Fabrication shops that weld frames, brackets and housings in batches can't find enough welders, and hand-laid seams vary from part to part. They need a six-axis arc welding robot arm that stands beside a welding table, reaches all round a workpiece and runs two shifts a day. It works from a separate control cabinet.

The arm carries the torch and also a wire feeder, so that the wire's path stays short. The torch's gas, air and water lines, or a bare torch cable, must not catch on fixtures as the wrist turns. Spatter, grinding dust and splashes are normal. After a collision or a worn cable, a fitter should have the arm working again without special machines.

This is a mid-priced product: cost matters, but not above accuracy and uptime. The maker is a robot builder with machining, sheet metal, welding, painting and assembly. It can buy castings of all kinds, forgings, extrusions, mouldings, printed parts, gears and catalogue drive parts.

| Target or limit | Value |
|---|---|
| Payload | 10 kg, centred up to 50 mm ahead of the tool face and 50 mm off its axis |
| Wire feeder on the arm | 8 kg |
| Reach to wrist centre | 1455 mm |
| Mass of arm | 160 kg |
| Speed, three main axes | at least 150°/s |
| Speed, forearm roll / wrist bend / tool turn | at least 300 / 300 / 500°/s |
| Travel, base / forearm roll / wrist bend / tool turn | at least ±150 / ±170 / ±110 / ±300° |
| Repeatability | ±0.1 mm |
| Torch line or cable | up to 16 mm diameter |
| Floor space of fixed base, without cable plugs | 600 x 400 mm |
| Floor anchors | four M16 on a 300 mm square |
| Tool face | ISO 9409-1-63-4-M6 |
| Supply | 220 V three-phase, 4.8 kW |
| Environment | IP54, 0 to 45 °C |
| Volume | 400 a year |

# The design

**What full stretch asks**

The worst static case is the arm held out level with the torch, and with the feeder on top of the elbow. I estimate the links at 35 kg for the lower arm, 20 kg for the elbow, 14 kg for the forearm and 5 kg for the wrist. With the load at the tool face, that gives about 670 N m at the shoulder (J2) and 225 N m at the elbow (J3). The brief's load centre can lie 158 mm from the wrist centre instead of 100, which adds up to 98 N x 0.058 m = 6 N m to each. Two-shift duty means these must lie under the continuous ratings, not the peaks.

At the wrist, the payload's lever about J5 is √(150² + 50²) = 158 mm, so 98 N gives 15.5 N m. The wrist's own weight adds about 3 N m.

**Splitting the reach**

J2 stands 160 mm ahead of J1 and 445 mm up. The lower arm is 625 mm long. The forearm runs 640 mm to the wrist centre, 200 mm above J3, which is √(640² + 200²) = 670 mm. The sum is 1455 mm. The 200 mm rise lets the torch's lines pass straight over J3's motor and gears, which would block an in-line forearm.

J3's drive could stay at the shoulder and work through a parallelogram. That takes 7.4 kg off the elbow and 7.4 x 9.81 x 0.625 = 45 N m off J2. But J3 swings 175°, which would bring the linkage close to its dead points, and J2 manages without the relief. The drive goes in the elbow.

**One lower arm, held on one side**

A fork with two beams would be stiffer, but J2's motor lies across the turret and reaches 268 mm past the middle plane. A second beam would have to pass outside it. One beam on the other side bolts to both reducers from outside.

The beam bows outward to a depth of 190 - 115 = 75 mm near mid-length, against 38 mm towards its hubs. It is ductile iron, with walls of about 6.5 mm at mid-length and sides that thicken towards the cable openings; aluminium of the same section would bend about 170 / 70 = 2.4 times as far. Peak stress beside the cable openings is estimated at 96 MPa, still to be tested.

Six M14 screws hold it at J2, at a mean radius of 47 mm. The peak of 1370 N m asks 4.9 kN of friction per screw, or 32 kN of clamp at a coefficient of 0.15. Class 12.9 gives well over twice that.

**Drives for the three main axes**

J1 to J3 use cycloidal reducers whose own bearings form the joints.

| Axis | Motor | Ratio | Continuous / peak | Static need |
|---|---|---|---|---|
| J1 | 1.5 kW | 105 | 412 / 1029 N m | none |
| J2 | 2.0 kW | 101 | 770 / 1370 N m | 676 N m |
| J3 | 1.0 kW | 108 | 245 / 600 N m | 231 N m |

J2 is limited by its motor: 9.55 x 101 x 0.8 = 772 N m, rated at 770. J1 only accelerates. With about 95 kg m² at full stretch, payload and feeder included, its peak gives 11 rad/s², so 175°/s takes about 0.28 s. Its bearing sees roughly 820 N m of tilt from the arm, to be confirmed against the supplier's rating.

J1 and J2 each have the same cast motor adapter, which also forms the gear room. All six motors have brakes, so the arm stays up when power drops.

**Getting the lines to the torch**

Outside the forearm, a 16 mm cable bent to six diameters needs a loop 192 mm across. That is what catches on fixtures, so the way goes inside.

J4 is a hollow size 32 strain wave unit, 142 mm across with a 36 mm bore, in a 160 mm barrel. The next size is about 170 mm across and would swell the whole elbow. Two stainless tubes line the bore. The inner one leaves 20 mm for the torch. The gap of (31 - 22.2) / 2 = 4.4 mm takes the wrist motors' 4 mm leads.

The 0.4 kW motor drives J4 through a 2:1 belt and a ratio of 50. At an efficiency of 0.5 that is 1.27 x 100 x 0.5 = 64 N m; it is limited to 43. Load and wrist need about 18.5, and the forearm's own weight about 4 if its centre lies 30 mm off the axis.

Behind the belt pulley, the four leads wind like a clock spring in a greased acetal case. They lie at about 2.9 turns, and ±190° moves that by 0.53 either way.

**An open wrist**

Past J4 the line runs along a trough, through a yoke 68.5 mm wide, and into a spindle with a 40 mm bore. A reducer on J6's own axis would need that bore too, and J4's 142 mm unit offers only 36 mm. It would be far larger than the 123 mm wrist nose. J6's reducer therefore sits on the J5 axis in one cheek and turns the spindle through a 32:45 bevel pair. J5's reducer sits in the other cheek.

Both 0.2 kW motors lie crosswise in the forearm and drive by belts. Moving them behind J4 would save only about 10 N m at J3, and would need concentric shafts and more bevel gears. J6 gives 20 N m against 98 x 0.05 = 4.9. J5 gives 22. With the load off to one side it holds 98 x 0.15 + 3 = 17.7, and it also takes the reaction of J6's pinion, 4.9 x 32 / 45 = 3.5, so it needs about 21.

A ground shim sets the bevel backlash to 0.02 mm. At the 45 mm pitch radius, that is 0.044 mm at a torch tip 100 mm off the axis.

**Castings for 400 arms a year**

The hollow links combine bearing seats, motor rooms and cable ways. Welding them from plate means many joints and distortion before boring; die casting tools are hard to repay at 400 a year. Sand casting with cores suits them. It asks for 1.2° of draft, foundry fillets and 3 mm of stock on machined faces.

Base, turret and lower arm are ductile iron for stiffness. Elbow, forearm and wrist are aluminium A356, because their weight loads J2 and J3. Hood and duct are laser-cut, bent and welded sheet. J4's drive shaft, the spindle and the tool flange are turned from C45.

**Cables round the turning base**

A hollow J1 reducer would push the motor off its axis and add a gear stage. Instead the harness rolls round a pedestal inside the base drum, in a 40 mm spring guard at 125 mm radius. Its rolling bend has a radius of (150 - 41.5) / 2 = 54 mm. The 324 mm drum fits between the anchors.

From turret to elbow the cables run in a corrugated conduit, gripped at both ends. Its slack loops pass across the outside of J2 and J3. At each motor and at the elbow's junctions, the power plug differs in size from the encoder plug beside it, so they can't be swapped; the two equal sockets on the base have coded inserts.

**Stops that bend**

An overrun of J1 at full speed and full stretch carries about ½ x 95 x 3.05² = 440 J, plus the energy of the motor's rotor. A rigid stop would pass that into the castings. A plain 25 mm pin of S355 yields at an estimated 26 to 35 kN and absorbs 400 J in about 13 mm; whether a thicker one bends far enough for the rest is to be tested. J3 has a 22 mm pin of the same kind, which takes 60 J in about 4 mm; the energy of J3's overrun has yet to be worked out. Both pins are then renewed. J2 has two short pegs of 42CrMo4. These can't bend, so J2 needs bending pins too, and J1's must be thickened to take the whole overrun; sizes and castings have to be worked out.

**Assembly and repair**

The turret is built with its two drives and bolted to the base from below. The connector box, duct and hood go on next. Lower arm, elbow and forearm follow, then the wrist between its cheeks. The J6 unit draws out with its pinion, so the shim can be ground to the measured backlash. The belt, side and rear covers close the arm.

J4's belt comes off over the lead case without undoing a lead. The harness can be renewed with the turret in place. A 6 mm pin through both links of each joint zeroes its encoder.

**Check against the brief**

*Load and reach.* Payload and feeder: met on static torque at J2, with 88 % of continuous rating. J3 at 94 % and J5 at about 96 % aren't shown, as they rest on my estimated weights. These must be worked out from the model and the motors' ratings confirmed at 45 °C; a drive that falls short must grow. Bearing life and the mean torque over a working cycle are to be tested. Reach: met, 1455 mm.

*Mass.* Missed: the estimate is about 170 kg. The iron castings buy stiffness with it. To shed 10 kg the turret must be cast in A356, at some cost in stiffness; its walls and stop lug have to be worked out.

*Speed.* Met: 175, 175 and 185°/s for the main axes against 150, then 330, 360 and 600°/s against 300, 300 and 500. J6's motor must also follow J5. With both at full speed it would need about 6,200 rpm against its 6,000, so the controller slows that move by 4 %. At the brief's speeds together it needs about 5,200.

*Travel.* Met: ±170, ±190, ±130 and ±360° against ±150, ±170, ±110 and ±300°.

*Repeatability.* To be tested.

*Torch line.* Met for diameter, with 20 mm at the narrowest place; its life at the wrist is to be tested, since the spindle starts 25 mm from the J5 axis, which forces a tight bend near full travel, and J6 twists the line as well. Bending is missed: at 110° a 16 mm line can bow 43 mm off centre behind the wrist and straighten 61 mm out, inside the spindle, but that still bends it to (61 + 43 / sin 70°) / tan 55° = 75 mm, not the 96 mm of six diameters. Would the buyer take thinner lines or less wrist bend, or a longer wrist with a stronger J5? A thick torch hose with its end fitting won't pass and must run outside.

*Interfaces.* Base space: met, about 507 x 340 mm over the socket levers, of 600 x 400. Anchors: met, four 18 mm holes for M16 on a 300 mm square. Tool face: met, four M6 on a 63 mm circle, with a 40 mm centring bore and a 6 mm pin hole. The flange's rim is 124 mm across, to take the zeroing pin, and a tool that centres on the standard's outside diameter would not pass over it. The front 6 mm are therefore turned down to that size, 80 mm.

*Supply.* 220 V: met, all six motors are made for it. The motors' ratings add up to 5.3 kW and their peaks to more, so staying within 4.8 kW depends on the working cycle; to be tested. If a cycle asks more, the controller must cap it.

*Environment.* IP54, temperature, and spatter on the nylon conduit and on the line in the open wrist: to be tested. The drum's felt seal is the first place to look.

*Repair.* Not shown. A new bevel pair needs a ground shim, so spares must include a graded set. How a fitter draws the bonded stop pins, and renews the leads bonded to the torch tube, is still to be settled.

*Cost.* Not costed; castings and drives must be quoted before release.

*Weak spots.* The forearm is 232 mm wide over its belt covers. J4 to J6 have only software limits, and J4's leads have about 0.04 turn to spare at full travel. J4 therefore needs a hard stop that acts within those 14°. J1's reducer screws are reached from below, so changing that reducer means lifting the arm off its anchors. The turret needs lifting eyes, and the raised arm a stand to work under; the folded arm's centre of mass, which sets the place of the eyes and the width of the stand, has to be worked out.

**Next steps**

None of this is in the model below yet; all three hold up its release.

1. Size the stops, with a new one for J4; add lifting eyes and stand.
2. Recalculate the turret in aluminium.
3. Ask the buyer about the torch line.

design.py (build123d, millimetres) builds the pieces and their assembly, and ends with product, the parts list, where each made piece names the folder of its shop programs. Part 1 of 5:

FILE: design.py
"""Six-axis arc welding arm with a hollow wrist: 10 kg at 1455 mm."""

import math
from functools import cache
from types import SimpleNamespace as Sizes

from build123d import *


def polar(radius, angle, centre=(0, 0)):
    return (centre[0] + radius * math.cos(math.radians(angle)), centre[1] + radius * math.sin(math.radians(angle)))


def circle_of(count, diameter, start=0):
    return [polar(diameter / 2, start + 360 * k / count) for k in range(count)]


def corners_of(width, height, radius=None, centre=(0, 0)):
    """The four corners of a rectangle; with a radius, the four circles that round it."""
    r, signs = radius or 0, ((1, -1), (1, 1), (-1, 1), (-1, -1))
    return [(centre[0] + u * (width / 2 - r), centre[1] + v * (height / 2 - r), *([r] if r else [])) for u, v in signs]


# An outline is a list of circles (u, v, radius), anticlockwise, joined by their tangents; a negative radius is a hollow.


# ---- Axes and pose
SHOULDER_X, SHOULDER_Z = 160, 445
ARM_LENGTH = 625
ELBOW_RISE = 200
FOREARM_LENGTH = 640
FLANGE_X = 100
LEAN, PITCH = 28, 20
J1_RANGE, J2_BACK, J2_FORWARD, J3_UP, J3_DOWN, J4_RANGE, J5_RANGE, J6_RANGE = 170, 90, 155, 92, 83, 190, 130, 360

# ---- Shop allowances
DRAFT = 1.2  # on the upright walls of all castings
BLEND = 4
STOCK = 3  # machining stock on castings
PLAY, WIDE_PLAY = 0.03, 0.1  # taken off the pilots of bought units and shafts, and off the large turned ones
PRESS = 0.07  # twice what the lathe scatters
BEARING_FIT, BONDED = 0.01, 0.02  # interference on ground seats; play for retaining compound in aluminium
FLOAT = 0.5  # between a second bearing and its shaft's shoulder
NIP = 0.3  # what clamps a bearing ring stands so far off its own shoulder; the ring may be 0.12 narrow
RUN = 0.05  # radial gap inside bought units
LEAD_IN = 0.5
SHEET, THICK_SHEET, PLATE = 1.9, 4.76, 6.35
GASKET, SQUEEZED = 1, 0.8
WASHER_D, WASHER_BORE = 9, 4.3  # ISO 7089 M4: in each eye of a gasket it sets the squeeze, and the screw clamps metal
THREAD_PITCH = {3: 0.5, 4: 0.7, 5: 0.8, 6: 1, 8: 1.25, 10: 1.5, 14: 2}
TAP_DRILL = {3: 2.5, 4: 3.3, 5: 4.2, 6: 5, 8: 6.8, 10: 8.5, 14: 12}
CLEARANCE = {3: 3.4, 4: 4.5, 5: 5.5, 6: 6.6, 8: 9, 10: 11, 14: 15.5, 16: 18}
COUNTERBORE = {3: 6.5, 4: 8, 5: 10, 6: 11, 8: 15, 10: 17.5, 14: 23, 16: 30}
HEAD = {3: 5.5, 4: 7, 5: 8.5, 6: 10, 8: 13, 10: 16, 14: 21}
HEX_KEY = {3: 2.5, 4: 3, 5: 4, 6: 5, 8: 6, 10: 8, 14: 12}
DRILL_POINT = 140
ZERO_PIN = 6  # goes into a reamed hole in both links of a joint only in the calibration pose, and so zeroes its encoder

# ---- Servo motors, each with a 24 V brake and an absolute encoder
MOTOR_130 = Sizes(frame=130, corner=166, flange=12, spigot=110, spigot_h=5, pcd=145, screw=8, body=118, brake=39, cap_d=90, cap=47, shaft=22, shaft_l=55, key=6, key_l=25, end_screw=6)
MOTOR_2000 = Sizes(**{**vars(MOTOR_130), "body": 138})
MOTOR_80 = Sizes(frame=80, corner=106, flange=8, spigot=70, spigot_h=3, pcd=90, screw=6, body=100, brake=34, cap_d=66, cap=32, shaft=19, shaft_l=35, key=6, key_l=25, end_screw=6)
MOTOR_400 = Sizes(frame=60, corner=81, flange=7, spigot=50, spigot_h=3, pcd=70, screw=5, body=72, brake=26, cap_d=54, cap=22, shaft=14, shaft_l=30, key=5, key_l=16, end_screw=0)
MOTOR_200 = Sizes(**{**vars(MOTOR_400), "body": 52})
KEY_END = 5  # from the shaft's end to its key
POWER_PLUG = Sizes(thread=23, d=30, length=34, socket=9)
SIGNAL_PLUG = Sizes(thread=17, d=22, length=28, socket=8)
SMALL_POWER_PLUG = Sizes(thread=15, d=19, length=20, socket=6)  # no power plug fits an encoder's socket
SMALL_PLUG = Sizes(thread=12, d=16, length=20, socket=6)
SMALL_PLUG_X = 12

# ---- Cycloidal reducers; z runs from the output face toward the motor
RV_40 = Sizes(size=40, ratio=105, output=135, barrel=160, nose=7, flange=190, flange_z=31, seat=55, pilot=160, length=65, gears=76, pcd=175, screw=8, bolt=14, row=41, step=28.5, port=55, crank=34, face_ring=121, lobes=39, motor_z=135, sleeve=40, seal=(40, 62, 8), motor=MOTOR_130)
RV_80 = Sizes(**{**vars(RV_40), "size": 80, "ratio": 101, "output": 140, "flange_z": 40, "seat": 64, "length": 74, "gears": 85, "motor_z": 144, "motor": MOTOR_2000})  # compact series: it takes the same adapter
RV_25 = Sizes(size=25, ratio=108, output=98, barrel=113, nose=6, flange=133, flange_z=25, seat=45, pilot=113, length=62, gears=72, pcd=123, screw=5, bolt=10, row=31.5, step=20.5, port=35, crank=27, face_ring=89, lobes=39, motor_z=112, sleeve=30, seal=(30, 47, 7), motor=MOTOR_80)
RV_SCREWS = 16
PINION_D, GREASE_WAY = 16, 8
CORD, CORD_GROOVE = 2, (2.8, 1.5)  # O-ring cord; its groove's width and depth
ADAPTER_FLANGE, ADAPTER_BARREL, ADAPTER_ROOM, ADAPTER_WALL = 20, 158, 146, 23
GREASE_PLUG = Sizes(size=6, length=8, head=4, seat=15)
ADAPTER_PORTS, ELBOW_PORT = circle_of(2, 143, 90), (-38, 62)

# ---- Strain wave reducers; z runs from the face of the circular spline
WAVE_32 = Sizes(size=32, ratio=50, hub=110, play=PLAY, hub_h=17, ring=142, length=44, cam=81, plate=5, bore=36, shaft=45, stub=-16, hub_pcd=96, hub_screw=6, hub_n=8, ring_pcd=132, ring_screw=5, ring_n=12, pilot=100)  # hat type; ring, hub and hollow shaft as on SHF-32-2UH and its like
WAVE_20 = Sizes(size=20, ratio=50, hub=70, play=PLAY, hub_h=22, ring=90, length=33, cam=51, plate=11, bore=0, shaft=14, stub=23, hub_pcd=32, hub_screw=5, hub_n=6, ring_pcd=82, ring_screw=4, ring_n=8, pilot=0)
WAVE_20_FAST = Sizes(**{**vars(WAVE_20), "ratio": 30, "play": BEARING_FIT})  # its hub, h6, slides greased in the wrist's floating bearing, so the unit draws out with its pinion
HUB_RECESS = (20, 4)  # centres what is bolted to a closed hub

# ---- Belts of HTD 5M profile, 9 wide, and the bevel pair
BELT_PITCH, BELT_W, BELT_T, PITCH_LINE = 5, 9, 1.7, 0.57
GROOVE_W, GROOVE_DEPTH = 3.2, 2.2
SMALL_PULLEY = Sizes(teeth=24, bore=14, hub=28, rim=43)
LARGE_PULLEY = Sizes(teeth=48, bore=63, hub=77, rim=81)
FLAT, FLATS = 0.6, (0, 90)  # under the set screws of J4's drive: depth and angles
PULLEY_HUB, PULLEY_RIM, PULLEY_L, PULLEY_NOSE = 8, 1.5, 21, 28
PULLEY_GAP = 8  # from the motor's flange
J4_SPAN, J5_SPAN, J6_SPAN = 121, 222.5, 295  # belts of 425, 565 and 710
MOTOR_PLATE, MOTOR_PAD = corners_of(100, 60, 14), corners_of(96, 58, 13)
PLATE_SLOTS, SLOT_TRAVEL = corners_of(81, 26), 4
MOTOR_WINDOW = (66, 63, 7)
J4_MOTOR_PLATE, J4_SLOTS = corners_of(82, 100, 24), corners_of(28, 86)
WINDOW_GASKET = (76, 73, 11)  # J4's plate covers it over its whole travel
BEVEL_MODULE, BEVEL_FACE, BEVEL_BACKLASH = 2, 9, 0.02  # of the matched pair as set: 1.5 minutes of arc, or 0.045 mm at a torch tip 100 off the axis
CROSS_TEETH, RING_TEETH = 32, 45  # behind J6's reducer they run at 0.5 m/s, in grease
SHIM = 1  # ground to the measured size at assembly; 0.01 of it is 0.004 of backlash

# ---- Base
FOOT, FOOT_H, FOOT_R, FOOT_PAD, FOOT_RELIEF = 340, 28, 20, 70, 5
ANCHOR_SQUARE, ANCHOR, BASE_PINS = 300, 16, [(116, -152), (116, 152)]
JACKING_HOLES = corners_of(180, 314)
DRUM_R, DRUM_H, DRUM_WALL, FLOOR_H = 162, 174, 8, 20
FELT = Sizes(width=5, height=6.5, sunk=2.7)  # DIN 5419 strip in the drum's rim
NECK_X, NECK_W, NECK_Z = -215, 220, (18, 135)
TUNNEL = (180, 86, 14)
NECK_SCREWS = [(u, v) for u in (-97, 97) for v in (-28, 9, 46)]
STOP_BLOCK, STOP_X, STOP_TOP = (56, 70), -184, 170
STOP_WELL, STOP_Z = (34, 52), 142  # the pin leans in this well as it bends
STOP_KEEL = 30  # radius of the metal that hangs into the tunnel round the pin's socket
PEDESTAL_R, PEDESTAL_WALL, PEDESTAL_TOP = 75, 11, 22
PILOT_H = 4
J1_DRAIN = Sizes(size=14, length=12, z=88, bar=26)  # a cast bar carries the grease way from the far wall to the carrier
J1_ZERO_ANGLE, ZERO_RIB, ZERO_LUG = 128, 170, (190, 205)  # top of the base's rib; the turret's lug, which passes over the stop peg
J1_ZERO = polar(DRUM_R + 8, J1_ZERO_ANGLE)
LINER, LINER_T, LINER_GAP = (83, 150), 1.5, (70, 139, 208)  # radii of the wear sheet under the rolling loop, and the angles between which it is left out
# The harness rolls round J1 in a greased coil of spring wire, which binds its cables, stands 280 mm free and pushes the bend along
GUARD = Sizes(d=40, wire=2.5, socket=6)
LOOP_R, LOOP_Z = 125, (FLOOR_H + LINER_T + GUARD.d / 2, 150)  # its lower and upper run
HOLDER_ANGLE, HOLDER_LIFT = 220, 8  # where its fixed end is held
SHELF = Sizes(start=78, end=200, inner=103, outer=151, top=LOOP_Z[1] - GUARD.d / 2, wall=6, nose=8)  # carries the upper run wherever the bend never comes
# A sleeve takes a knock at jogging speed. The long pins of J1 and J3 are meant to take an overrun at full speed by bending, and are then renewed
# J1: struck 36 above its socket, the pin yields at 26 kN, hardens to 35, and takes 400 J in 13 mm; an overrun at full stretch brings 440 J and the rotor's energy, so this pin must still be thickened. J3: struck 41 out, it gives 15 to 21 kN, and takes 60 J in 4 mm.
J1_PIN = Sizes(d=25, shank=40, height=47, sleeve=32, sleeve_l=18)
J3_PIN = Sizes(d=22, shank=38, height=56, sleeve=32, sleeve_l=18)
PEG = Sizes(d=20, shank=32, collar=2, height=22, sleeve=32, boss=19)  # the two of J2
BOX_L, BOX_W, BOX_Z, BOX_WALL, BOX_RIM = 83, 230, (17, 172), 5, 9
LID = (214, 141, 8)
LID_SCREWS = [(u, v) for u in (-99, 0, 99) for v in (-63, 63)]
SOCKETS, SOCKET_HOLE, SOCKET_SCREWS = [(-34, -33), (-34, 37)], (86, 35, 3), corners_of(103, 32)  # heavy-duty housing, size 16B
BOARD, BOARD_R, BOARD_T, BOARD_HOLES = (66, 96), 3, 1.6, corners_of(58, 88)
BOARD_AT, BOARD_PLUG, STANDOFF = (62, 0), (-24, -32), 8
CELLS, HOLDER_HOLES, HOLDER_HOLE = [(0, 27), (0, 5)], [(-23.25, 6), (23.25, -6)], 2.6  # holders for AA cells
EARTH_AT, BOND_AT, LUG_T, LUG_BARREL, SERRATED_T, STRAP_D = (-90, 2), (-70, 53), 1, (6.5, 11), 0.5, 4
TRANSIT_T, TRANSIT_GRIP, TRANSIT_PRESS, TRANSIT_SLIT = 12, 1, 1.5, 0.5  # the rubber wall in the tunnel; its holes are smaller than the cables, its rim is larger than the tunnel
CLAMP_GRIP = 0.4  # by which the liner of a clamp is smaller than its cable

# The base's cables: socket, lane in the bundle round J1 (outward, upward), place along the slit of the rubber wall, and how much higher it hangs in the box
HARNESS = [
    Sizes(d=10, socket=0, lane=(-6, -5), hole=44, hang=12),  # J1 motor
    Sizes(d=6, socket=1, lane=(-13, 1), hole=2, hang=0),  # J1 encoder
    Sizes(d=10, socket=0, lane=(5, -6), hole=60, hang=0),  # J2 motor
    Sizes(d=6, socket=1, lane=(-1, -13), hole=30, hang=10),  # J2 encoder
    Sizes(d=12, socket=0, lane=(6, 7), hole=77, hang=-9),  # motors of J3 to J6
    Sizes(d=9, socket=1, lane=(-6, 7), hole=16, hang=10),  # their encoders
]
ARM_WAYS = [(5, HARNESS[4].d), (-6, HARNESS[5].d)]  # the last two lie side by side

# ---- Turret
DISC_Z, DISC_TOP = 176, 206
DISC_HOLLOW = (100, 153, 196)  # inner and outer radius, ceiling
UPRIGHT = [(98, 210, 14), (176, 216, 20), (203, 296, 40), (SHOULDER_X, SHOULDER_Z, 100), (50, 354, -34)]
UPRIGHT_Y, TURRET_WALL = 88, 9
MOTOR_WELL, HUB_RING = 176, 30
FRONT_WINDOW, WINDOW_AT = (54, 88, 10), (32, 282)
BUTTRESS = [(26, 205, 8), (140, 233, 36), (182, 236, 9), (150, 306, -14), (*polar(110, 263, (SHOULDER_X, SHOULDER_Z)), 6), (SHOULDER_X, SHOULDER_Z, -103), (*polar(110, 224, (SHOULDER_X, SHOULDER_Z)), 6), (26, 268, 8)]
BUTTRESS_Y = 92
BUTTRESS_ROOM = [(102, 224, 10), (160, 234, 14), (150, 306, -23), (130, 328, 6), (86, 348, 8), (86, 262, 8)]
MOTOR_ROOM = (68, 84)  # free of the turret, ahead of J1 and beside it
OUTLET = [(26, 206, 8), (74, 206, 8), (107, 276, 8), (50, 307, 8), (26, 273, 8)]
OUTLET_PLATE = [(26, 214, 6), (76, 214, 6), (108, 276, 6), (50, 307, 6), (26, 274, 6)]
OUTLET_SCREWS = [(28, 216), (74, 216), (85, 237), (106, 276), (50, 305), (28, 273)]
OUTLET_Y, OUTLET_SLOT = 133, (62, 270, 42, 22, -33)
OUTLET_SEAM, STRAP_HOLE = 0.2, (50, 231, 12)  # the plate parts along its slot and closes round the harness; the earth strap leaves by itself
CLIP_SCREWS = [polar(side * 15, OUTLET_SLOT[4], STRAP_HOLE) for side in (1, -1)]  # blank two fixing holes for a cable clip
CONDUIT = Sizes(d=28.5, way=25, fitting=34, socket=16, angle=45, bend=38)  # corrugated PA12, NW 23, from the outlet to the elbow; and its two angle fittings
FITTING_FLANGE, FITTING_HOLES, FITTING_L = corners_of(48, 54, 4, (0, 2)), corners_of(40, 44, centre=(0, 2)), 42
DUCT_SEAT, DUCT_SCREWS, DUCT_MOUTH = corners_of(40, 60, 5, (18, 228)), [(8, 216), (8, 243)], (24, 42, 6)
DUCT_SLOT = ((16, 229.5), 56, 14)  # opens that mouth to the side, so that the cables are laid in; duct and outlet plate cover it
DUCT_X, DUCT_Y, DUCT_R, DUCT_Z = (-134, -68, 19.5), (-OUTLET_Y, -87, -61), 64, (208, 260)
TAIL = [(-175, 199, 5), (-145, 199, 5), (-145, 200, 5), (-160, 211, -6), (-171, 263, 5), (-175, 263, 5)]
HOOD_X, HOOD_Y, HOOD_R, HOOD_Z, HOOD_NOTCH = (-211, -138, -70), 78, 24, (194, 273), -146
HOOD_SCREWS, HOOD_STRAP = [(-173, 204), (-173, 255)], 26
HOOD_HOLE, HOOD_WAYS = (-108, 242, 36), [(*at, c.d) for at, c in zip([(4, 6), (9, -5), (-8, 5), (-3, -8)], HARNESS)]  # in its far wall
HOOD_SLIT = 12  # from that hole to the wall's lower edge, so that no plug has to pass
RISER_X, RISER_D, RISER_HOLES = -LOOP_R, 44, 58  # where the harness comes up, and its clamp's screws
TURRET_EARTH, OUTLET_FLOOR = (72, 262), 93  # in the outlet
J2_ZERO = polar(107, 135)  # from the axis
STOP_LUG, STOP_LUG_Y = corners_of(62, 52, 5, (181, 204)), 12

# ---- Lower arm: z runs from J2 to J3
HUB_Y = 100  # output faces of J2 and J3
HUB_R, BOSS_R, BOSS_Y = (94, 80), (85, 71), 143
BACK_R, FRONT_R = 1280, 700
ARM_PARTING, ARM_WALL = 125, 6.5
ARM_OUTSIDE = [(60, 138), (180, 176), (310, 190), (440, 176), (565, 138)]  # z, distance from the middle plane
ARM_INSIDE = [(120, 100), (310, 115), (490, 100)]
MOUTHS = [[(-36, 130, 47), (-12, 40, 74)], [(-24, 508, 39), (-4, 590, 60)]]
MOUTH_CORNER, MOUTH_FLOOR = 9, 110  # the radius in which a mouth meets its hub, and the depth of its floor
ARM_ROOM = [(-37, 160, 34), (-48, 236, 88), (-42, 414, 84), (-26, 482, 26), (-42, 414, 84), (-48, 236, 88)]  # narrows toward the mouths, so that the walls thicken into solid rails beside them
HUB_TURN = (15, -15)
PADS, PAD, PAD_Y, PAD_HOLES = [(-42, 205), (-40, 424)], (82, 22, 5), 188, 64
CLAMPS, CLAMP_Y, CLAMP_HOLES, CLAMP_W = [(-36, 134), (-27, 503)], 128, 38, 14
CLAMP_LIFT, CLAMP_TILT = 18, 15  # the conduit rises through each clamp from under the wall to over the hub
DRAINS = [(-38, 162), (-18, 104), (-28, 480), (-30, 540)]
ARM_EARTH, ARM_EARTH_Y = (4, 112), 116
J2_STOPS = [polar(112, 122), polar(112, 70)]
J3_STOP, J3_STOP_Y, J3_BOSS = polar(130, -127, (0, ARM_LENGTH)), 96, 21

# ---- Elbow: origin on J3, x along the forearm
ELBOW_FOOT = [(0, 0, 78), (106, -66, 6), (110, 70, 14), (-80, 96, 5)]  # the flats that lead to its two corners meet the stop pin
STOP_CORNER = (32, 22)  # radius and depth of the solid metal behind the front one
ELBOW_LEG = [(88, -45, 26), (280, 186, 26), (235, 205, 26), (100, 50, 26)]
FOOT_SCREWS, FOOT_BOSS = [(20, 79), (88, -1)], (9, 2)  # blank two fixing holes for a dress pack
J3_ZERO, J4_ZERO = (0, -86), (62, 62)  # from their axes
LEG_Y, ELBOW_WALL = 50, 7
GEAR_ROOM, GEAR_RING, GEAR_WALL, GEAR_EYE = [(0, 0, 69), (56, 66, 12), (-69, 81, 7)], (53.5, 76, 23), 14, 32
BARREL_R, BARREL_X = 80, (112, 268)
REAR_WALL, BULKHEAD, BULKHEAD_EYE = 14, (200, 212), 79
EAR_R = 63
FEEDER_X, FEEDER_Y, FEEDER_Z, FEEDER_R = (146, 214), 35, 291, 12
SIDE_BOX = [(134, 160, 34), (180, 118, 32), (184, 160, 56), (186, 216, 52), (148, 216, 52)]
SIDE_Y, SIDE_PARTING, SIDE_CROWN, COVER_WALL = 90, 117, 149, 4
SIDE_SCREWS = [(135, 258), (195, 259), (230, 215), (231, 160), (190, 96), (105, 195)]
COVER_RIM, SIDE_RIM_H = 10, 5  # width of the faced rims of the side and belt covers, which take the whole of their gaskets
SPOUT_AT, SPOUT_ANGLE, SPOUT_R = (94, 114), 34, 24
SPOUT_BORE, SPOUT_DEPTH = 40, 46  # passes either junction plug beside the other's cable
SPOUT_COLLAR, SPOUT_SPIGOT, SPOUT_GROOVE = 3, 18, (8, 1)  # of the conduit's fitting
HATCH_AT, HATCH, HATCH_PLATE, HATCH_SCREWS = (168, 196), (64, 70, 14), (88, 88, 12), corners_of(72, 72)
JUNCTIONS = [Sizes(at=(14, -14), d=28, flange=34), Sizes(at=(-14, 14), d=23, flange=29)]  # motors, encoders
JUNCTION_OUT, JUNCTION_IN = 40, 12
LEAD_HOLE, LEAD_SPOTS = (150, 62, 30), [(-4, -5, 8), (-6, 4, 6), (5, -3, 6), (4, 5, 5)]  # for the J3 and J4 leads
REAR_COVER_L, REAR_COVER_R = 60, 36
REAR_SCREWS = [*(polar(73, a) for a in (45, -45, 100, -100)), (-88, 61), (-88, -61), (7 - EAR_R - J4_SPAN, 0)]
CAP_D, CAP_PILOT, CAP_T, CAP_PCD = 132, 112, 6, 122
CAP_RELIEF = Sizes(gap=0.75, depth=8)  # the rear cover's screw bosses are skimmed to go over the bearing cap
SHAFT_GUARD = Sizes(seat=6, length=70, wall=2)  # keeps the leads in the barrel off the drive shaft
LEAD_D, LEAD_R, LEAD_ANGLES = 4, 49.5, (-30, -10, 10, 30)  # the leads of J5 and J6, their radius outside the tubes, and the angles of their lanes between them
GLAND_ANGLES = (205, 190, 175, 160)  # between the two strands of the belt, so that no lead is linked with it
# Behind the pulley the four leads, bonded side by side into a band, wind and unwind like a clock spring: 2.9 turns at rest, 2.3 to 3.5 at most, of which J4 asks 2.35 to 3.4.
# Inside these, the band's dead turns are wound on the torch tube and bonded, and are the hub for the moving ones
COIL = Sizes(post=25, wall=2, room=17, r=52, turns=3, dead=2, pitch=4.1, inner_bend=36, outer_bend=14, play=0.8, way=4.763, ear=4.5, blank=66.3)
COIL_LID = Sizes(wall=1.5, skirt=5, press=0.2)
COIL_POSTS = [(-59, 10), (-59, -10)]  # between the strands of the belt, like the glands
COIL_FLOOR = CAP_T + COIL.post + COIL.wall
SPACER = Sizes(x=116, length=10, gap=18)  # keeps the free ends of the two tubes concentric; the leads pass through its gap
GLAND = Sizes(size=8, length=16, flats=11, height=14)
J4_BEARING = (65, 85, 10)
J4_TUBE = Sizes(d=33.7, bore=31, seat=33, seat_l=14, rear=80, front=274)  # the leads lie still between the two tubes, and turn with them
TORCH_TUBE = Sizes(d=22.225, bore=20, seat=22, seat_l=18, rear=48, front=348)  # for the torch's gas, air or water lines, or a bare cable to 18; a thick torch hose runs outside the forearm
TORCH_HOLE, TIE_X = 30, 296

# ---- Forearm: origin where J4 passes over J3
SEAM_X = 270
CHEEK = [(296, -4, 20), (312, -4, 20), (378, -62, -60), (FOREARM_LENGTH, 0, 69), (348, 42, 69), (296, 30, 22)]
CHEEK_Y, GAP_Y, FOREARM_WALL = 92, 65, 6
BRIDGE = [(310, 10, 24), (448, 46, 28), (448, 73, 28), (358, 45, 75)]
BRIDGE_X, BRIDGE_FLOOR = (350, 480), 12
NECK = [(SEAM_X, 80), (274, 79), (296, 59), (330, 37), (372, 26)]  # x, radius
NECK_LIP, NECK_SLOPE = (354, -29), 35  # the neck is cut away aslant, and runs on as a trough in the bridge's floor
TROUGH_R, TROUGH_WALL = 21, 4
COVER_H, COVER_R = 24, 16
COVER_SCREWS = [(331, 100), (416, 93), (519, 78), (627, 62), (698, -17), (608, -54), (518, -29), (414, 2), (306, -15), (283, 24)]
SCREW_BOSS = 7
MOTOR_RISE = 57  # over the trough
J5_MOTOR, J6_MOTOR = ((FOREARM_LENGTH - math.sqrt(span**2 - MOTOR_RISE**2), MOTOR_RISE) for span in (J5_SPAN, J6_SPAN))
MOTOR_Y, J5_HOLE = 78, 74
J5_ZERO = 75  # ahead of the axis, on the far cheek

# ---- Wrist: origin where J4, J5 and J6 meet
WRIST_R, WRIST_Y, WRIST_SEAT = 52, 62, 52
YOKE = (-40, 28.5)  # open between its ears, so that the torch cable bends across the J5 axis
NOSE_R, NOSE_X, NOSE_BACK = 61.5, (19.5, 42, 81), 54
PINION_ROOM, RING_ROOM = (41, 33.5), (48.5, 23.5)  # radius and floor
SEAL_BOSS, MOUTH_R = (33, 36), 24.5
EAR_BEARING, SEALING_CAP = (70, 90, 10), (47, 4)
J6_BEARING, J6_BEARING_X, RACE = (90, 106, 8), 48, 2.2  # crossed rollers, and the faces by which its rings are clamped
SPINDLE = Sizes(bore=40, rear=25, pilot=60, pilot_x=42, collar=3, front=84)
REAR_SEAL, FRONT_SEAL = (45, 55, 7), (70, 85, 8)
WRIST_CAP_T, WRIST_CAP_PCD = 7, 114
FLANGE_D, FLANGE_T = 124, 11.5
FLANGE_HUB, FLANGE_PCD, J6_ZERO = 78, 56, 56
TOOL_PCD, TOOL_SCREW, TOOL_PILOT, TOOL_PIN = 63, 6, 40, 6  # ISO 9409-1-63-4-M6
TOOL_RIM = (80, 6)  # its outside diameter, on which some tools centre, and how far back the flange is turned down to it
DRIVE_SHAFT = Sizes(bore=55.5, neck=37, body=67, head=57, socket=12)  # of J4


# ---- Planes, each looking out of the metal


def near(y, x=0, z=0):
    return Plane((x, y, z), (1, 0, 0), (0, -1, 0))


def far(y, x=0, z=0):
    return Plane((x, y, z), (1, 0, 0), (0, 1, 0))


def ahead(x, y=0, z=0):
    return Plane((x, y, z), (0, 1, 0), (1, 0, 0))


def behind(x, y=0, z=0):
    return Plane((x, y, z), (0, -1, 0), (-1, 0, 0))


def above(z, x=0, y=0):
    return Plane((x, y, z), (1, 0, 0), (0, 0, 1))


def below(z, x=0, y=0):
    return Plane((x, y, z), (1, 0, 0), (0, 0, -1))


def radial(radius, z, angle=0):
    """Looks outward from a round piece."""
    return Plane((*polar(radius, angle), z), (0, 0, 1), (*polar(1, angle), 0))


def reverse(plane):
    return Plane(plane.origin, plane.x_dir, -plane.z_dir)


def flipped(points):
    """The same points or outline as seen from the other side."""
    return [(u, -v, *rest) for u, v, *rest in reversed(points)]


def turned(points, angle):
    return [polar(math.hypot(u, v), math.degrees(math.atan2(v, u)) + angle) for u, v in points]


def moved(points, by):
    return [(u + by[0], v + by[1], *rest) for u, v, *rest in points]


def inset(circles, by):
    return [(u, v, r - by) for u, v, r in circles]


def slot(at, length, width, angle=0):
    return [(*polar(way * (length - width) / 2, angle, at), width / 2) for way in (-1, 1)]


# ---- Sketches and bodies


def outline(circles, plane=Plane.XY):
    """The face inside the circles and their tangents."""
    if len(circles) == 1:
        return plane * Pos(circles[0][:2]) * Face(Wire.make_circle(circles[0][2]))
    lines = []
    for (u0, v0, r0), (u1, v1, r1) in zip(circles, circles[1:] + circles[:1]):
        normal = math.degrees(math.atan2(v1 - v0, u1 - u0) - math.acos((r0 - r1) / math.hypot(u1 - u0, v1 - v0)))
        lines.append((Vector(polar(r0, normal, (u0, v0))), Vector(polar(r1, normal, (u1, v1)))))
    edges = []
    for (a, b), (c, _) in zip(lines, lines[1:] + lines[:1]):
        edges += [Edge.make_line(a, b), Edge.make_tangent_arc(b, b - a, c)]
    return plane * Face(Wire(edges))


def prism(plane, circles, start, end):
    return Solid.extrude(outline(circles, plane.offset(start)), plane.z_dir * (end - start))


def rod(plane, radius, start, end, at=(0, 0)):
    return prism(plane, [(*at, radius)], start, end)


def slab(plane, shape, up, down=0, edge=0, lower_edge=None):
    """A cast body that narrows by the draft both ways from its parting plane, with rounded far edges."""
    section = shape if isinstance(shape, Face) else outline(shape)
    with BuildPart() as body:
        for way, depth, radius in ((1, up, edge), (-1, down, edge if lower_edge is None else lower_edge)):
            if depth:
                with BuildPart(mode=Mode.PRIVATE) as half:
                    extrude(section, depth, dir=(0, 0, 1))
                    draft(half.faces().filter_by(Plane.XY, reverse=True), Plane.XY, DRAFT)
                    if radius:
                        fillet(half.faces().sort_by(Axis.Z)[-1].edges(), radius)
                add(half.part if way > 0 else half.part.mirror(Plane.XY))
    return plane * body.part


def chamfered(profile):
    """The corners of a profile, from (radius, z) or (radius, z, chamfer)."""
    points = []
    for before, (r, z, *size), after in zip(profile[-1:] + profile[:-1], profile, profile[1:] + profile[:1]):
        corner = Vector(r, 0, z)
        points += [corner + (Vector(p[0], 0, p[1]) - corner).normalized() * size[0] for p in (before, after)] if size and size[0] > 0 else [corner]
    return points


def spun(profile, plane=Plane.XY):
    """A body of revolution about the plane's z; a negative chamfer in the profile is a fillet."""
    section = Face(Wire.make_polygon(chamfered(profile)))
    for r, z, *size in profile:
        if size and size[0] < 0:
            section = section.fillet_2d(-size[0], section.vertices().sort_by_distance((r, 0, z))[:1])
    return plane * Solid.revolve(section, 360, Axis.Z)


def tube(inner, outer, start, end):
    return [(inner, start), (outer, start), (outer, end), (inner, end)]


def cut(*tools):
    add(tools, mode=Mode.SUBTRACT)


def blend(body, shape, radius=BLEND):
    """Joins the shape to the body being built, with a foundry fillet along the crease."""
    add(shape)
    fillet(body.edges(Select.NEW), radius)


# ---- Machined features. Each cuts the piece being built and stands in FEATURES, the model's feature tree.

FEATURES = []


def features_of(make):
    FEATURES.clear()
    return make(), list(FEATURES)


def turn(profile):
    """Turned all over, about z."""
    FEATURES.append(Sizes(kind="turn", profile=profile))
    add(spun(profile))


def ground(d, start, end, inside=False):
    """A bearing seat of the turned profile, ground to size. The wheel's run-out at the shoulder is left out"""
    FEATURES.append(Sizes(kind="ground", d=d, start=start, end=end, inside=inside))


def face(name, plane, circles, height=12):
    """Faces off what stands above the plane inside the outline; the cutter may run out all round."""
    FEATURES.append(Sizes(kind="face", name=name, plane=plane, circles=circles, height=height))
    cut(prism(plane, circles, 0, height))


def pocket(name, plane, circles, height=12):
    """Mills down to the plane inside the outline."""
    FEATURES.append(Sizes(kind="pocket", name=name, plane=plane, circles=circles, height=height))
    cut(prism(plane, circles, 0, height))


def bore(name, plane, d, depth, fit=True):
    """A round seat below the plane; one that fits has a lead-in."""
    FEATURES.append(Sizes(kind="bore", name=name, plane=plane, d=d, depth=depth, fit=fit))
    mouth = [(d / 2, -LEAD_IN), (d / 2 + LEAD_IN, 0)] if fit else [(d / 2, 0)]
    cut(spun([(0, -depth), (d / 2, -depth), *mouth, (0, 0)], plane))


def spigot(name, plane, d, outside, height):
    """Mills down to the plane round a spigot that is left standing."""
    FEATURES.append(Sizes(kind="spigot", name=name, plane=plane, d=d, outside=outside, height=height))
    cut(spun(tube(d / 2, outside, 0, height + 1), plane))


def island(name, plane, circles, outside, height):
    """Mills down to the plane round an outline that is left standing."""
    FEATURES.append(Sizes(kind="island", name=name, plane=plane, circles=circles, outside=outside, height=height))
    cut(rod(plane, outside, 0, height + 1) - prism(plane, circles, 0, height + 1))


def arc_slot(name, plane, radius, angles, width, height):
    """Mills down to the plane along an arc about its origin, with a cutter of that width."""
    FEATURES.append(Sizes(kind="arc_slot", name=name, plane=plane, radius=radius, angles=angles, width=width, height=height))
    with BuildSketch(mode=Mode.PRIVATE) as shape:
        SlotArc(Edge.make_circle(radius, start_angle=angles[0], end_angle=angles[1]), width)
    cut(Solid.extrude(plane * shape.face(), plane.z_dir * height))


def holes(name, plane, points, d, depth, through=False, thread=0, thread_depth=0, ream=False, flat=False):
    """Drilled holes below the plane: tapped, reamed, or with a flat floor."""
    FEATURES.append(Sizes(kind="holes", name=name, plane=plane, points=points, d=d, depth=depth, through=through, thread=thread, thread_depth=thread_depth, ream=ream, flat=flat))
    point = 0 if through or flat else d / 2 / math.tan(math.radians(DRILL_POINT / 2))
    floor = [(0, -depth), (thread / 2, -depth)] if thread and through else [(0, -depth - point), (d / 2, -depth)]
    if thread and not through:
        floor += [(d / 2, -thread_depth), (thread / 2, -thread_depth)]
    tool = spun([*floor, ((thread or d) / 2, 0), (0, 0)])
    cut(*(plane * Pos(at) * tool for at in points))


def tapped(name, plane, points, size, length, through=False):
    """Tapped holes for screws that go in by length, or through a wall of that thickness."""
    deep = length if through else length + 2 * THREAD_PITCH[size]
    holes(name, plane, points, TAP_DRILL[size], deep + (0 if through else 3 * THREAD_PITCH[size]), through, size, deep)


def zero_hole(plane, at, depth, through=False):
    holes("zeroing hole", plane, [at], ZERO_PIN, depth, through, ream=True)


def earth_seat(screw, height):
    """Bare metal under an earth lug."""
    holes("earth seat", screw.plane.offset(height), screw.points, COUNTERBORE[10], height, flat=True)
    tap_for(screw)


def tap_for(screws, wall=0):
    tapped(screws.name, screws.plane, screws.points, screws.size, wall or screws.length - screws.grip, bool(wall))


def clear_for(screws, sunk=0):
    """Clearance holes from the heads' side, counterbored from sunk above the heads' seat."""
    seat = screws.plane.offset(screws.grip)
    if sunk:
        holes(screws.name + ", heads", seat.offset(sunk), screws.points, COUNTERBORE[screws.size], sunk, flat=True)
    holes(screws.name, seat, screws.points, CLEARANCE[screws.size], screws.grip, through=True)


def clear_from_joint(screws, sunk=0):
    """Clearance holes drilled from the joint face, and counterbored from the other side."""
    holes(screws.name, reverse(screws.plane), flipped(screws.points), CLEARANCE[screws.size], screws.grip, through=True)
    if sunk:
        holes(screws.name + ", heads", screws.plane.offset(screws.grip + sunk), screws.points, COUNTERBORE[screws.size], sunk, flat=True)


def bent_wall(corners, radius, low, high):
    """A strip of sheet bent round upright corners, which give its inner face."""
    with BuildPart() as strip:
        with BuildSketch(above(low)):
            with BuildLine():
                FilletPolyline(corners, radius=radius)
                offset(amount=SHEET, side=Side.RIGHT)
            make_face()
        extrude(amount=high - low, dir=(0, 0, 1))
    return strip.part


# ---- Where the links and units stand

ARM = Pos(SHOULDER_X, 0, SHOULDER_Z) * Rot(0, -LEAN, 0)
ELBOW = ARM * Pos(0, 0, ARM_LENGTH) * Rot(0, LEAN - PITCH, 0)
FOREARM = ELBOW * Pos(0, 0, ELBOW_RISE)
WRIST = FOREARM * Pos(FOREARM_LENGTH, 0, 0)
LINKS = {"base": Location(), "turret": Location(), "arm": ARM, "elbow": ELBOW, "forearm": FOREARM, "wrist": WRIST, "flange": WRIST}

J1_UNIT = above(DISC_Z - ADAPTER_FLANGE - RV_40.seat)
J2_UNIT = far(-HUB_Y, SHOULDER_X, SHOULDER_Z)
J3_UNIT = far(-HUB_Y)
J2_SEAT = reverse(J2_UNIT.offset(RV_80.seat + ADAPTER_FLANGE))
J3_SEAT = reverse(J3_UNIT.offset(RV_25.seat))
J4_UNIT = ahead(BULKHEAD[1], 0, ELBOW_RISE)
J5_UNIT = near(-WRIST_SEAT, FOREARM_LENGTH)
J6_UNIT = far(WRIST_SEAT, FOREARM_LENGTH)
J4_OUTPUT = behind(BULKHEAD[1] + WAVE_32.length)
J5_SEAT_Y = WRIST_SEAT + WAVE_20.hub_h
REAR_FACE = behind(BARREL_X[0], 0, ELBOW_RISE)
J4_MOTOR_FACE = behind(BARREL_X[0], J4_SPAN, ELBOW_RISE)
J5_MOTOR_FACE, J6_MOTOR_FACE = near(-MOTOR_Y, *J5_MOTOR), far(MOTOR_Y, *J6_MOTOR)
NECK_FACE = behind(NECK_X, 0, sum(NECK_Z) / 2)
LID_FACE = behind(NECK_X - BOX_L, 0, sum(BOX_Z) / 2)
LID_OUTSIDE = LID_FACE.offset(SQUEEZED + THICK_SHEET)
BOARD_SEAT = reverse(LID_FACE.offset(SQUEEZED - STANDOFF).shift_origin(LID_FACE.from_local_coords((*BOARD_AT, SQUEEZED - STANDOFF))))
HATCH_FACE = near(-SIDE_Y, *HATCH_AT)
OUTLET_FACE = near(-OUTLET_Y - SHEET, *OUTLET_SLOT[:2]).rotated((0, -OUTLET_SLOT[4], 0))
OUTLET_AXIS = Plane(OUTLET_FACE.origin, OUTLET_FACE.x_dir, OUTLET_FACE.z_dir.rotate(Axis((0, 0, 0), OUTLET_FACE.x_dir), -CONDUIT.angle))
HUBS = [(RV_80, 0), (RV_25, ARM_LENGTH)]
ADAPTED = [(J1_UNIT, RV_40), (J2_UNIT, RV_80)]
PEG_SEATS = [far(-1 - HUB_Y, *at) for at in J2_STOPS]
J1_PIN_SEAT, J3_PIN_SEAT = above(STOP_Z, STOP_X), far(-J3_STOP_Y, *J3_STOP)
TRANSIT = NECK_FACE.offset(-TRANSIT_T - 8)


def carrier_bolts(unit):
    """Two rows of three, between the crankshafts."""
    return [(side * unit.row, k * unit.step) for side in (1, -1) for k in (-1, 0, 1)]


def case_bolts(unit):
    return circle_of(RV_SCREWS, unit.pcd, 180 / RV_SCREWS)


def motor_bolts(motor):
    return circle_of(4, motor.pcd, 45)


def hub_bolts(unit):
    return circle_of(unit.hub_n, unit.hub_pcd, 180 / unit.hub_n)


def ring_bolts(unit):
    return circle_of(unit.ring_n, unit.ring_pcd, 180 / unit.ring_n)


class Screws:
    """A group of socket cap screws, class 12.9, set with thread locker. The plane is the joint face and looks toward the heads; grip is what they clamp."""

    groups = []

    def __init__(self, name, link, plane, points, size, length, grip, piece=None):
        self.name, self.link, self.plane, self.points, self.size, self.length, self.grip = name, link, plane, points, size, length, grip
        self.piece = piece or f"Screw M{size}x{length}"
        first = sum(len(group.points) for group in Screws.groups if group.piece == self.piece) + 1
        self.copies = [f"{self.piece}-{first + k}" for k in range(len(points))]
        self.places = [LINKS[link] * plane.location * Pos(*at, grip) for at in points]
        Screws.groups.append(self)


def grease_plugs(name, link, plane, points):
    """A gear room is filled through one port until grease comes out of the other."""
    return Screws(name, link, plane, points, GREASE_PLUG.size, GREASE_PLUG.length, 0, "Grease plug")


J1_BOLTS = Screws("J1 carrier screws", "base", reverse(J1_UNIT), carrier_bolts(RV_40), RV_40.bolt, 40, PEDESTAL_TOP)
BOX_SCREWS = Screws("box screws", "base", NECK_FACE, NECK_SCREWS, 5, 16, 6)
PANEL_SCREWS = Screws("panel screws", "base", LID_FACE, LID_SCREWS, 4, 12, SQUEEZED + THICK_SHEET)
SOCKET_FIXING = Screws("socket screws", "base", LID_OUTSIDE, [p for at in SOCKETS for p in moved(SOCKET_SCREWS, at)], 4, 8, 4)
BOARD_SCREWS = Screws("board screws", "base", BOARD_SEAT, BOARD_HOLES, 3, 6, BOARD_T)
EARTH_SCREW = Screws("earth screw", "base", reverse(LID_FACE.offset(SQUEEZED)), flipped([EARTH_AT]), 4, 6, SERRATED_T + LUG_T)
BOND_SCREW = Screws("earth screw", "base", NECK_FACE, [BOND_AT], 4, 14, BOX_SCREWS.grip + EARTH_SCREW.grip)
HOLDER_SCREW = Screws("guard holder screw", "base", above(FLOOR_H), [polar(LOOP_R, HOLDER_ANGLE)], 5, 12, 4)
J1_CASE = Screws("J1 case screws", "turret", below(DISC_Z), case_bolts(RV_40), 8, 60, RV_40.seat - RV_40.flange_z + ADAPTER_FLANGE)
J2_CASE = Screws("J2 case screws", "turret", J2_SEAT, case_bolts(RV_80), 8, 60, J1_CASE.grip)
J1_MOTOR_SCREWS = Screws("J1 motor screws", "turret", J1_UNIT.offset(RV_40.motor_z), motor_bolts(MOTOR_130), 8, 25, MOTOR_130.flange)  # the front pair takes a key 400 long
J2_MOTOR_SCREWS = Screws("J2 motor screws", "turret", J2_UNIT.offset(RV_80.motor_z), motor_bolts(MOTOR_2000), 8, 25, MOTOR_2000.flange)
ADAPTER_PLUGS = [grease_plugs("grease outlets", "turret", plane.offset(unit.motor_z), ADAPTER_PORTS) for plane, unit in ADAPTED]
RISER_SCREWS = Screws("harness clamp screws", "turret", above(DISC_TOP, RISER_X), circle_of(2, RISER_HOLES), 4, 8, 3)
TURRET_BOND = Screws("earth screw", "turret", near(-OUTLET_FLOOR), [TURRET_EARTH], 4, 6, EARTH_SCREW.grip)
OUTLET_FIXING = Screws("outlet plate screws", "turret", near(-OUTLET_Y), OUTLET_SCREWS, 5, 10, SHEET)
FITTING_SCREWS = Screws("conduit fitting screws", "turret", near(-OUTLET_Y - SHEET), moved(turned(FITTING_HOLES, OUTLET_SLOT[4]), OUTLET_SLOT[:2]), 3, 6, 6 - SHEET)
CLIP_PLUGS = Screws("blanking screws", "turret", near(-OUTLET_Y - SHEET), CLIP_SCREWS, 3, 6, 0)
DUCT_FIXING = Screws("duct screws", "turret", near(-OUTLET_Y), DUCT_SCREWS, 5, 10, SHEET)
HOOD_NEAR = Screws("hood screws", "turret", near(-HOOD_Y), HOOD_SCREWS, 5, 12, 2 * SHEET)
HOOD_FAR = Screws("hood screws", "turret", far(HOOD_Y), flipped(HOOD_SCREWS), 5, 12, HOOD_NEAR.grip)
J1_END, J2_END, J3_END = (Screws("input gear screw", link, reverse(plane.offset(unit.motor_z - unit.motor.shaft_l)), [(0, 0)], 6, 30, 18)
                          for link, plane, unit in (("turret", J1_UNIT, RV_40), ("turret", J2_UNIT, RV_80), ("elbow", J3_UNIT, RV_25)))
J2_BOLTS = Screws("J2 carrier screws", "arm", near(-HUB_Y), turned(carrier_bolts(RV_80), HUB_TURN[0]), RV_80.bolt, 45, 28)
J3_BOLTS = Screws("J3 carrier screws", "arm", near(-HUB_Y, 0, ARM_LENGTH), turned(carrier_bolts(RV_25), HUB_TURN[1]), RV_25.bolt, 45, 31)
J2_PORT = grease_plugs("J2 grease port", "arm", near(10 - BOSS_Y), turned([(0, -RV_80.port)], HUB_TURN[0]))
J3_PORT = grease_plugs("J3 grease port", "arm", near(10 - BOSS_Y, 0, ARM_LENGTH), turned([(0, RV_25.port)], HUB_TURN[1]))
CLAMP_SCREWS = Screws("cable clamp screws", "arm", near(-CLAMP_Y), [(x + side * CLAMP_HOLES / 2, z) for x, z in CLAMPS for side in (1, -1)], 4, 35, 27)
ARM_BOND = Screws("earth screw", "arm", near(-ARM_EARTH_Y), [ARM_EARTH], 4, 6, EARTH_SCREW.grip)
J3_CASE = Screws("J3 case screws", "elbow", J3_SEAT, case_bolts(RV_25), RV_25.screw, 30, RV_25.seat - RV_25.flange_z)
J3_MOTOR_SCREWS = Screws("J3 motor screws", "elbow", J3_UNIT.offset(RV_25.motor_z), motor_bolts(MOTOR_80), 6, 20, MOTOR_80.flange)

J3_VENT = grease_plugs("J3 grease outlet", "elbow", J3_MOTOR_SCREWS.plane.offset(1), flipped([ELBOW_PORT]))
FOOT_PLUGS = Screws("blanking screws", "elbow", near(J3_SEAT.origin.Y), FOOT_SCREWS, 5, 8, 0)
J4_HUB = Screws("J4 spline screws", "elbow", reverse(J4_UNIT), hub_bolts(WAVE_32), 6, 20, BULKHEAD[1] - BULKHEAD[0])
CAP_SCREWS = Screws("bearing cap screws", "elbow", REAR_FACE, [polar(CAP_PCD / 2, a) for a in (65, 135, -135, -65)], 4, 14, CAP_T)
COIL_SCREWS = Screws("coil case screws", "elbow", REAR_FACE.offset(CAP_T), COIL_POSTS, 4, 35, COIL.post + COIL.ear)
J4_MOTOR_SCREWS = Screws("J4 motor screws", "elbow", reverse(J4_MOTOR_FACE), motor_bolts(MOTOR_400), 5, 12, MOTOR_400.flange)
J4_PLATE = Screws("J4 plate screws", "elbow", J4_MOTOR_FACE, J4_SLOTS, 5, 14, PLATE)
HATCH_FIXING = Screws("junction plate screws", "elbow", HATCH_FACE, HATCH_SCREWS, 4, 8, SHEET)
SIDE_FIXING = Screws("side cover screws", "elbow", near(-SIDE_Y), SIDE_SCREWS, 4, 35, 28)
REAR_FIXING = Screws("rear cover screws", "elbow", REAR_FACE, REAR_SCREWS, 4, 45, 38.5)
J4_RING = Screws("J4 output screws", "forearm", J4_OUTPUT, ring_bolts(WAVE_32), 5, 35, WAVE_32.length - WAVE_32.hub_h)
J5_RING = Screws("J5 ring screws", "forearm", near(-J5_SEAT_Y, FOREARM_LENGTH), ring_bolts(WAVE_20), 4, 20, WAVE_20.length - WAVE_20.hub_h)
J6_RING = Screws("J6 ring screws", "forearm", far(J5_SEAT_Y, FOREARM_LENGTH), ring_bolts(WAVE_20), 4, 20, J5_RING.grip)
J5_MOTOR_SCREWS = Screws("J5 motor screws", "forearm", reverse(J5_MOTOR_FACE), motor_bolts(MOTOR_200), 5, 12, MOTOR_200.flange)
J6_MOTOR_SCREWS = Screws("J6 motor screws", "forearm", reverse(J6_MOTOR_FACE), motor_bolts(MOTOR_200), 5, 12, MOTOR_200.flange)
J5_PLATE = Screws("J5 plate screws", "forearm", J5_MOTOR_FACE, PLATE_SLOTS, 5, 14, PLATE)
J6_PLATE = Screws("J6 plate screws", "forearm", J6_MOTOR_FACE, PLATE_SLOTS, 5, 14, PLATE)
COVER_NEAR = Screws("cover screws", "forearm", near(-CHEEK_Y), COVER_SCREWS, 4, 20, 12)
COVER_FAR = Screws("cover screws", "forearm", far(CHEEK_Y), flipped(COVER_SCREWS), 4, 20, 12)
J5_HUB = Screws("J5 output screws", "wrist", far(-WRIST_SEAT), hub_bolts(WAVE_20), 5, 16, 9)
WRIST_CAP_SCREWS = Screws("wrist cap screws", "wrist", ahead(NOSE_X[2]), circle_of(8, WRIST_CAP_PCD, 22.5), 3, 10, 3.5)
WRIST_INLET = grease_plugs("grease inlet", "wrist", below(1.5 - WRIST_R), flipped([(0, 43)]))
WRIST_OUTLET = grease_plugs("grease outlet", "wrist", below(-RING_ROOM[0] - GREASE_PLUG.length), [(34, 0)])
CROSS_SCREWS = Screws("cross gear screws", "wrist", near(WRIST_SEAT), hub_bolts(WAVE_20), 5, 16, 8)
RING_SCREWS = Screws("ring gear screws", "flange", ahead(J6_BEARING_X), circle_of(8, 79, 22.5), 4, 16, J6_BEARING[2] + SPINDLE.collar)
J6_HUB = Screws("flange screws", "flange", ahead(SPINDLE.front), circle_of(8, FLANGE_PCD, 22.5), 5, 20, 10)


# ---- Castings: a skin with its machining stock, the rooms that cores leave, then the machined features

SIDE = near(0)


@cache
def skin_base():
    parting = above(FOOT_H)
    with BuildSketch() as neck:
        Circle(DRUM_R + 2.5)
        add(outline(corners_of(-NECK_X + STOCK, NECK_W, 8, ((NECK_X - STOCK - 2) / 2, 0))))
        fillet(neck.vertices().filter_by(lambda v: abs(v.Y) > 100 and -150 < v.X < -50), 8)
    with BuildPart() as body:
        add(slab(parting, corners_of(FOOT, FOOT, FOOT_R), 0, FOOT_H - FOOT_RELIEF))
        for at in corners_of(FOOT - FOOT_PAD - 2, FOOT - FOOT_PAD - 2):
            add(slab(above(FOOT_RELIEF + 1), corners_of(FOOT_PAD, FOOT_PAD, FOOT_R, at), 0, FOOT_RELIEF + STOCK + 1))
        add(slab(parting, neck.face(), NECK_Z[1] - FOOT_H, FOOT_H - NECK_Z[0], 4, 0))
        add(spun([(0, FOOT_H - 1), (FOOT / 2 - 0.5, FOOT_H - 1), (FOOT / 2 - 0.5, FOOT_H), (DRUM_R + 3.2, FOOT_H, -BLEND), (DRUM_R, DRUM_H + STOCK), (0, DRUM_H + STOCK)]))
        blend(body, slab(above(NECK_Z[1] - 5), corners_of(*STOP_BLOCK, 10, (STOP_X + 4, 0)), STOP_TOP - NECK_Z[1] + 5), 3)
        add(slab(parting, [(*polar(DRUM_R - 6, J1_ZERO_ANGLE), 12), (*J1_ZERO, 12)], ZERO_RIB - FOOT_H))
    return body.part


def tunnel():
    """Its outline, which dips under the stop pin."""
    (low, high, *others), (_, height, r) = corners_of(*TUNNEL), TUNNEL
    right, left = ((side * (STOP_KEEL + r + 2), height / 2 - r, r) for side in (1, -1))
    return [low, high, right, (0, height / 2, -STOP_KEEL), left, *others]


def shelf():
    """A ledge on the drum's wall, with a round nose at each end."""
    size = SHELF
    with BuildPart() as ledge:
        with BuildSketch(Plane((0, 0, 0), (*polar(1, size.start), 0), (*polar(1, size.start - 90), 0))):
            Polygon((size.inner, size.top - size.wall), (DRUM_R, size.top - size.nose), (DRUM_R, size.top + STOCK), (size.inner, size.top + STOCK), align=None)
        revolve(axis=Axis.Z, revolution_arc=size.end - size.start)
        add([rod(radial(0, size.top - size.nose - 0.1, angle), size.nose, size.inner - 1, DRUM_R) for angle in (size.start, size.end)])
    return ledge.part


@cache
def room_base():
    inner, top, ceiling = DRUM_R - DRUM_WALL, J1_UNIT.origin.Z + PILOT_H + STOCK, J1_UNIT.origin.Z - PEDESTAL_TOP - 2
    with BuildPart() as room:
        add(spun([(PEDESTAL_R + 1, FLOOR_H, -6), (inner + 3, FLOOR_H, -6), (inner, DRUM_H + 10), (0, DRUM_H + 10), (0, top), (PEDESTAL_R, top)]))
        add(prism(NECK_FACE, tunnel(), -110, 10))
        add(spun([(0, -10), (PEDESTAL_R - PEDESTAL_WALL, -10), (PEDESTAL_R - PEDESTAL_WALL, ceiling, -BLEND), (0, ceiling)]))
        cut(rod(far(PEDESTAL_R - 5, 0, J1_DRAIN.z), J1_DRAIN.bar / 2, 0, DRUM_R), shelf())
    return room.part


DRAIN_MOUTH = far(DRUM_R + 2, 0, J1_DRAIN.z)


def make_base():
    with BuildPart() as base:
        add(skin_base())
        cut(room_base())
        tapped("jacking holes", above(FOOT_H), JACKING_HOLES, 8, FOOT_H - FOOT_RELIEF, through=True)
        face("feet", below(0), corners_of(FOOT + 10, FOOT + 10, 5))
        holes("locating pin holes", below(0), BASE_PINS, 10, FOOT_H, through=True, ream=True)
        holes("anchor holes", below(0), corners_of(ANCHOR_SQUARE, ANCHOR_SQUARE), CLEARANCE[ANCHOR], FOOT_H, through=True)
        clear_for(J1_BOLTS, sunk=8)
        face("rim", above(DRUM_H), [(0, 0, DRUM_R + 5)])
        bore("felt seat", above(DRUM_H), 2 * (DRUM_R - DRUM_WALL + FELT.width), FELT.sunk, fit=False)
        pocket("stop well", J1_PIN_SEAT, corners_of(*STOP_WELL, 12), STOP_TOP + 1 - STOP_Z)
        bore("stop pin hole", J1_PIN_SEAT, J1_PIN.d, J1_PIN.shank)
        pocket("shelf", above(SHELF.top), [(0, 0, SHELF.outer)], STOCK + 1)
        tap_for(HOLDER_SCREW)
        holes("anchor spot faces", above(FOOT_H + 1), corners_of(ANCHOR_SQUARE, ANCHOR_SQUARE), COUNTERBORE[ANCHOR], 2.5, flat=True)
        pocket("pedestal", J1_UNIT.offset(PILOT_H), [(0, 0, PEDESTAL_R + 4)])
        bore("J1 carrier seat", J1_UNIT.offset(PILOT_H), RV_40.output, PILOT_H)
        holes("grease way", J1_UNIT, [(0, RV_40.port)], GREASE_WAY, J1_UNIT.origin.Z - J1_DRAIN.z)
        holes("grease gallery", DRAIN_MOUTH, [(0, 0)], TAP_DRILL[J1_DRAIN.size], DRAIN_MOUTH.origin.Y - RV_40.port + 4, thread=J1_DRAIN.size, thread_depth=J1_DRAIN.length + 5)
        zero_hole(above(ZERO_RIB), J1_ZERO, 15)
        face("box face", NECK_FACE, corners_of(NECK_W + 10, 160, 5))
        tap_for(BOX_SCREWS)
        tap_for(BOND_SCREW)
    return base.part


BOX_PARTING = LID_FACE.offset(-BOX_L / 2)


@cache
def skin_connector_box():
    return slab(BOX_PARTING, corners_of(BOX_W, BOX_Z[1] - BOX_Z[0], 7), BOX_L / 2 + STOCK, BOX_L / 2 + STOCK)


@cache
def room_connector_box():
    inside = corners_of(BOX_W - 2 * BOX_WALL, BOX_Z[1] - BOX_Z[0] - 2 * BOX_WALL, 4)
    with BuildPart() as room:
        add(slab(BOX_PARTING, inside, BOX_L / 2 - BOX_RIM, BOX_L / 2 - BOX_SCREWS.grip - 1, 2))
        add(prism(LID_FACE, corners_of(LID[0] - 6, LID[1] - 28, 10), -12, 10))
        add(prism(NECK_FACE, corners_of(*TUNNEL), -10, 12))
    return room.part


def make_connector_box():
    size = corners_of(BOX_W + 10, BOX_Z[1] - BOX_Z[0] + 10, 5)
    with BuildPart() as box:
        add(skin_connector_box())
        cut(room_connector_box())
        face("base face", reverse(LID_FACE.offset(-BOX_L)), size)
        clear_from_joint(BOX_SCREWS)
        clear_from_joint(BOND_SCREW)
        face("panel face", LID_FACE, size)
        tap_for(PANEL_SCREWS, wall=BOX_RIM)
        holes("screw seats", NECK_FACE.offset(BOX_SCREWS.grip + 2), NECK_SCREWS, COUNTERBORE[BOX_SCREWS.size], 2, flat=True)
        holes("earth seat", NECK_FACE.offset(BOX_SCREWS.grip + 2), [BOND_AT], COUNTERBORE[10], 2, flat=True)
    return box.part


@cache
def skin_turret():
    seat = -J2_SEAT.origin.Y
    with BuildPart() as body:
        add(rod(above(0), DRUM_R, DISC_Z - 10, DISC_TOP + 10))
        add(slab(SIDE, corners_of(400, DISC_TOP - DISC_Z + 5.5, 5, (0, (DISC_TOP + DISC_Z - 5.5) / 2)), 170, 170), mode=Mode.INTERSECT)
        add(slab(SIDE, UPRIGHT, seat + STOCK, UPRIGHT_Y, 5, 9))
        add(slab(SIDE, BUTTRESS, BUTTRESS_Y, 0, 3))
        add(slab(SIDE, OUTLET, OUTLET_Y + STOCK))
        add(slab(SIDE, DUCT_SEAT, OUTLET_Y + STOCK))
        add(slab(SIDE, TAIL, HOOD_Y, HOOD_Y))
        add(slab(SIDE, STOP_LUG, STOP_LUG_Y, STOP_LUG_Y, 3))
        add(slab(SIDE, corners_of(22, ZERO_LUG[1] - ZERO_LUG[0], 4, (J1_ZERO[0], sum(ZERO_LUG) / 2)), 0, J1_ZERO[1] + 9))
        add(slab(SIDE, moved([(0, 0, 24), (*J2_ZERO, 9)], (SHOULDER_X, SHOULDER_Z)), seat, 8))
    return body.part
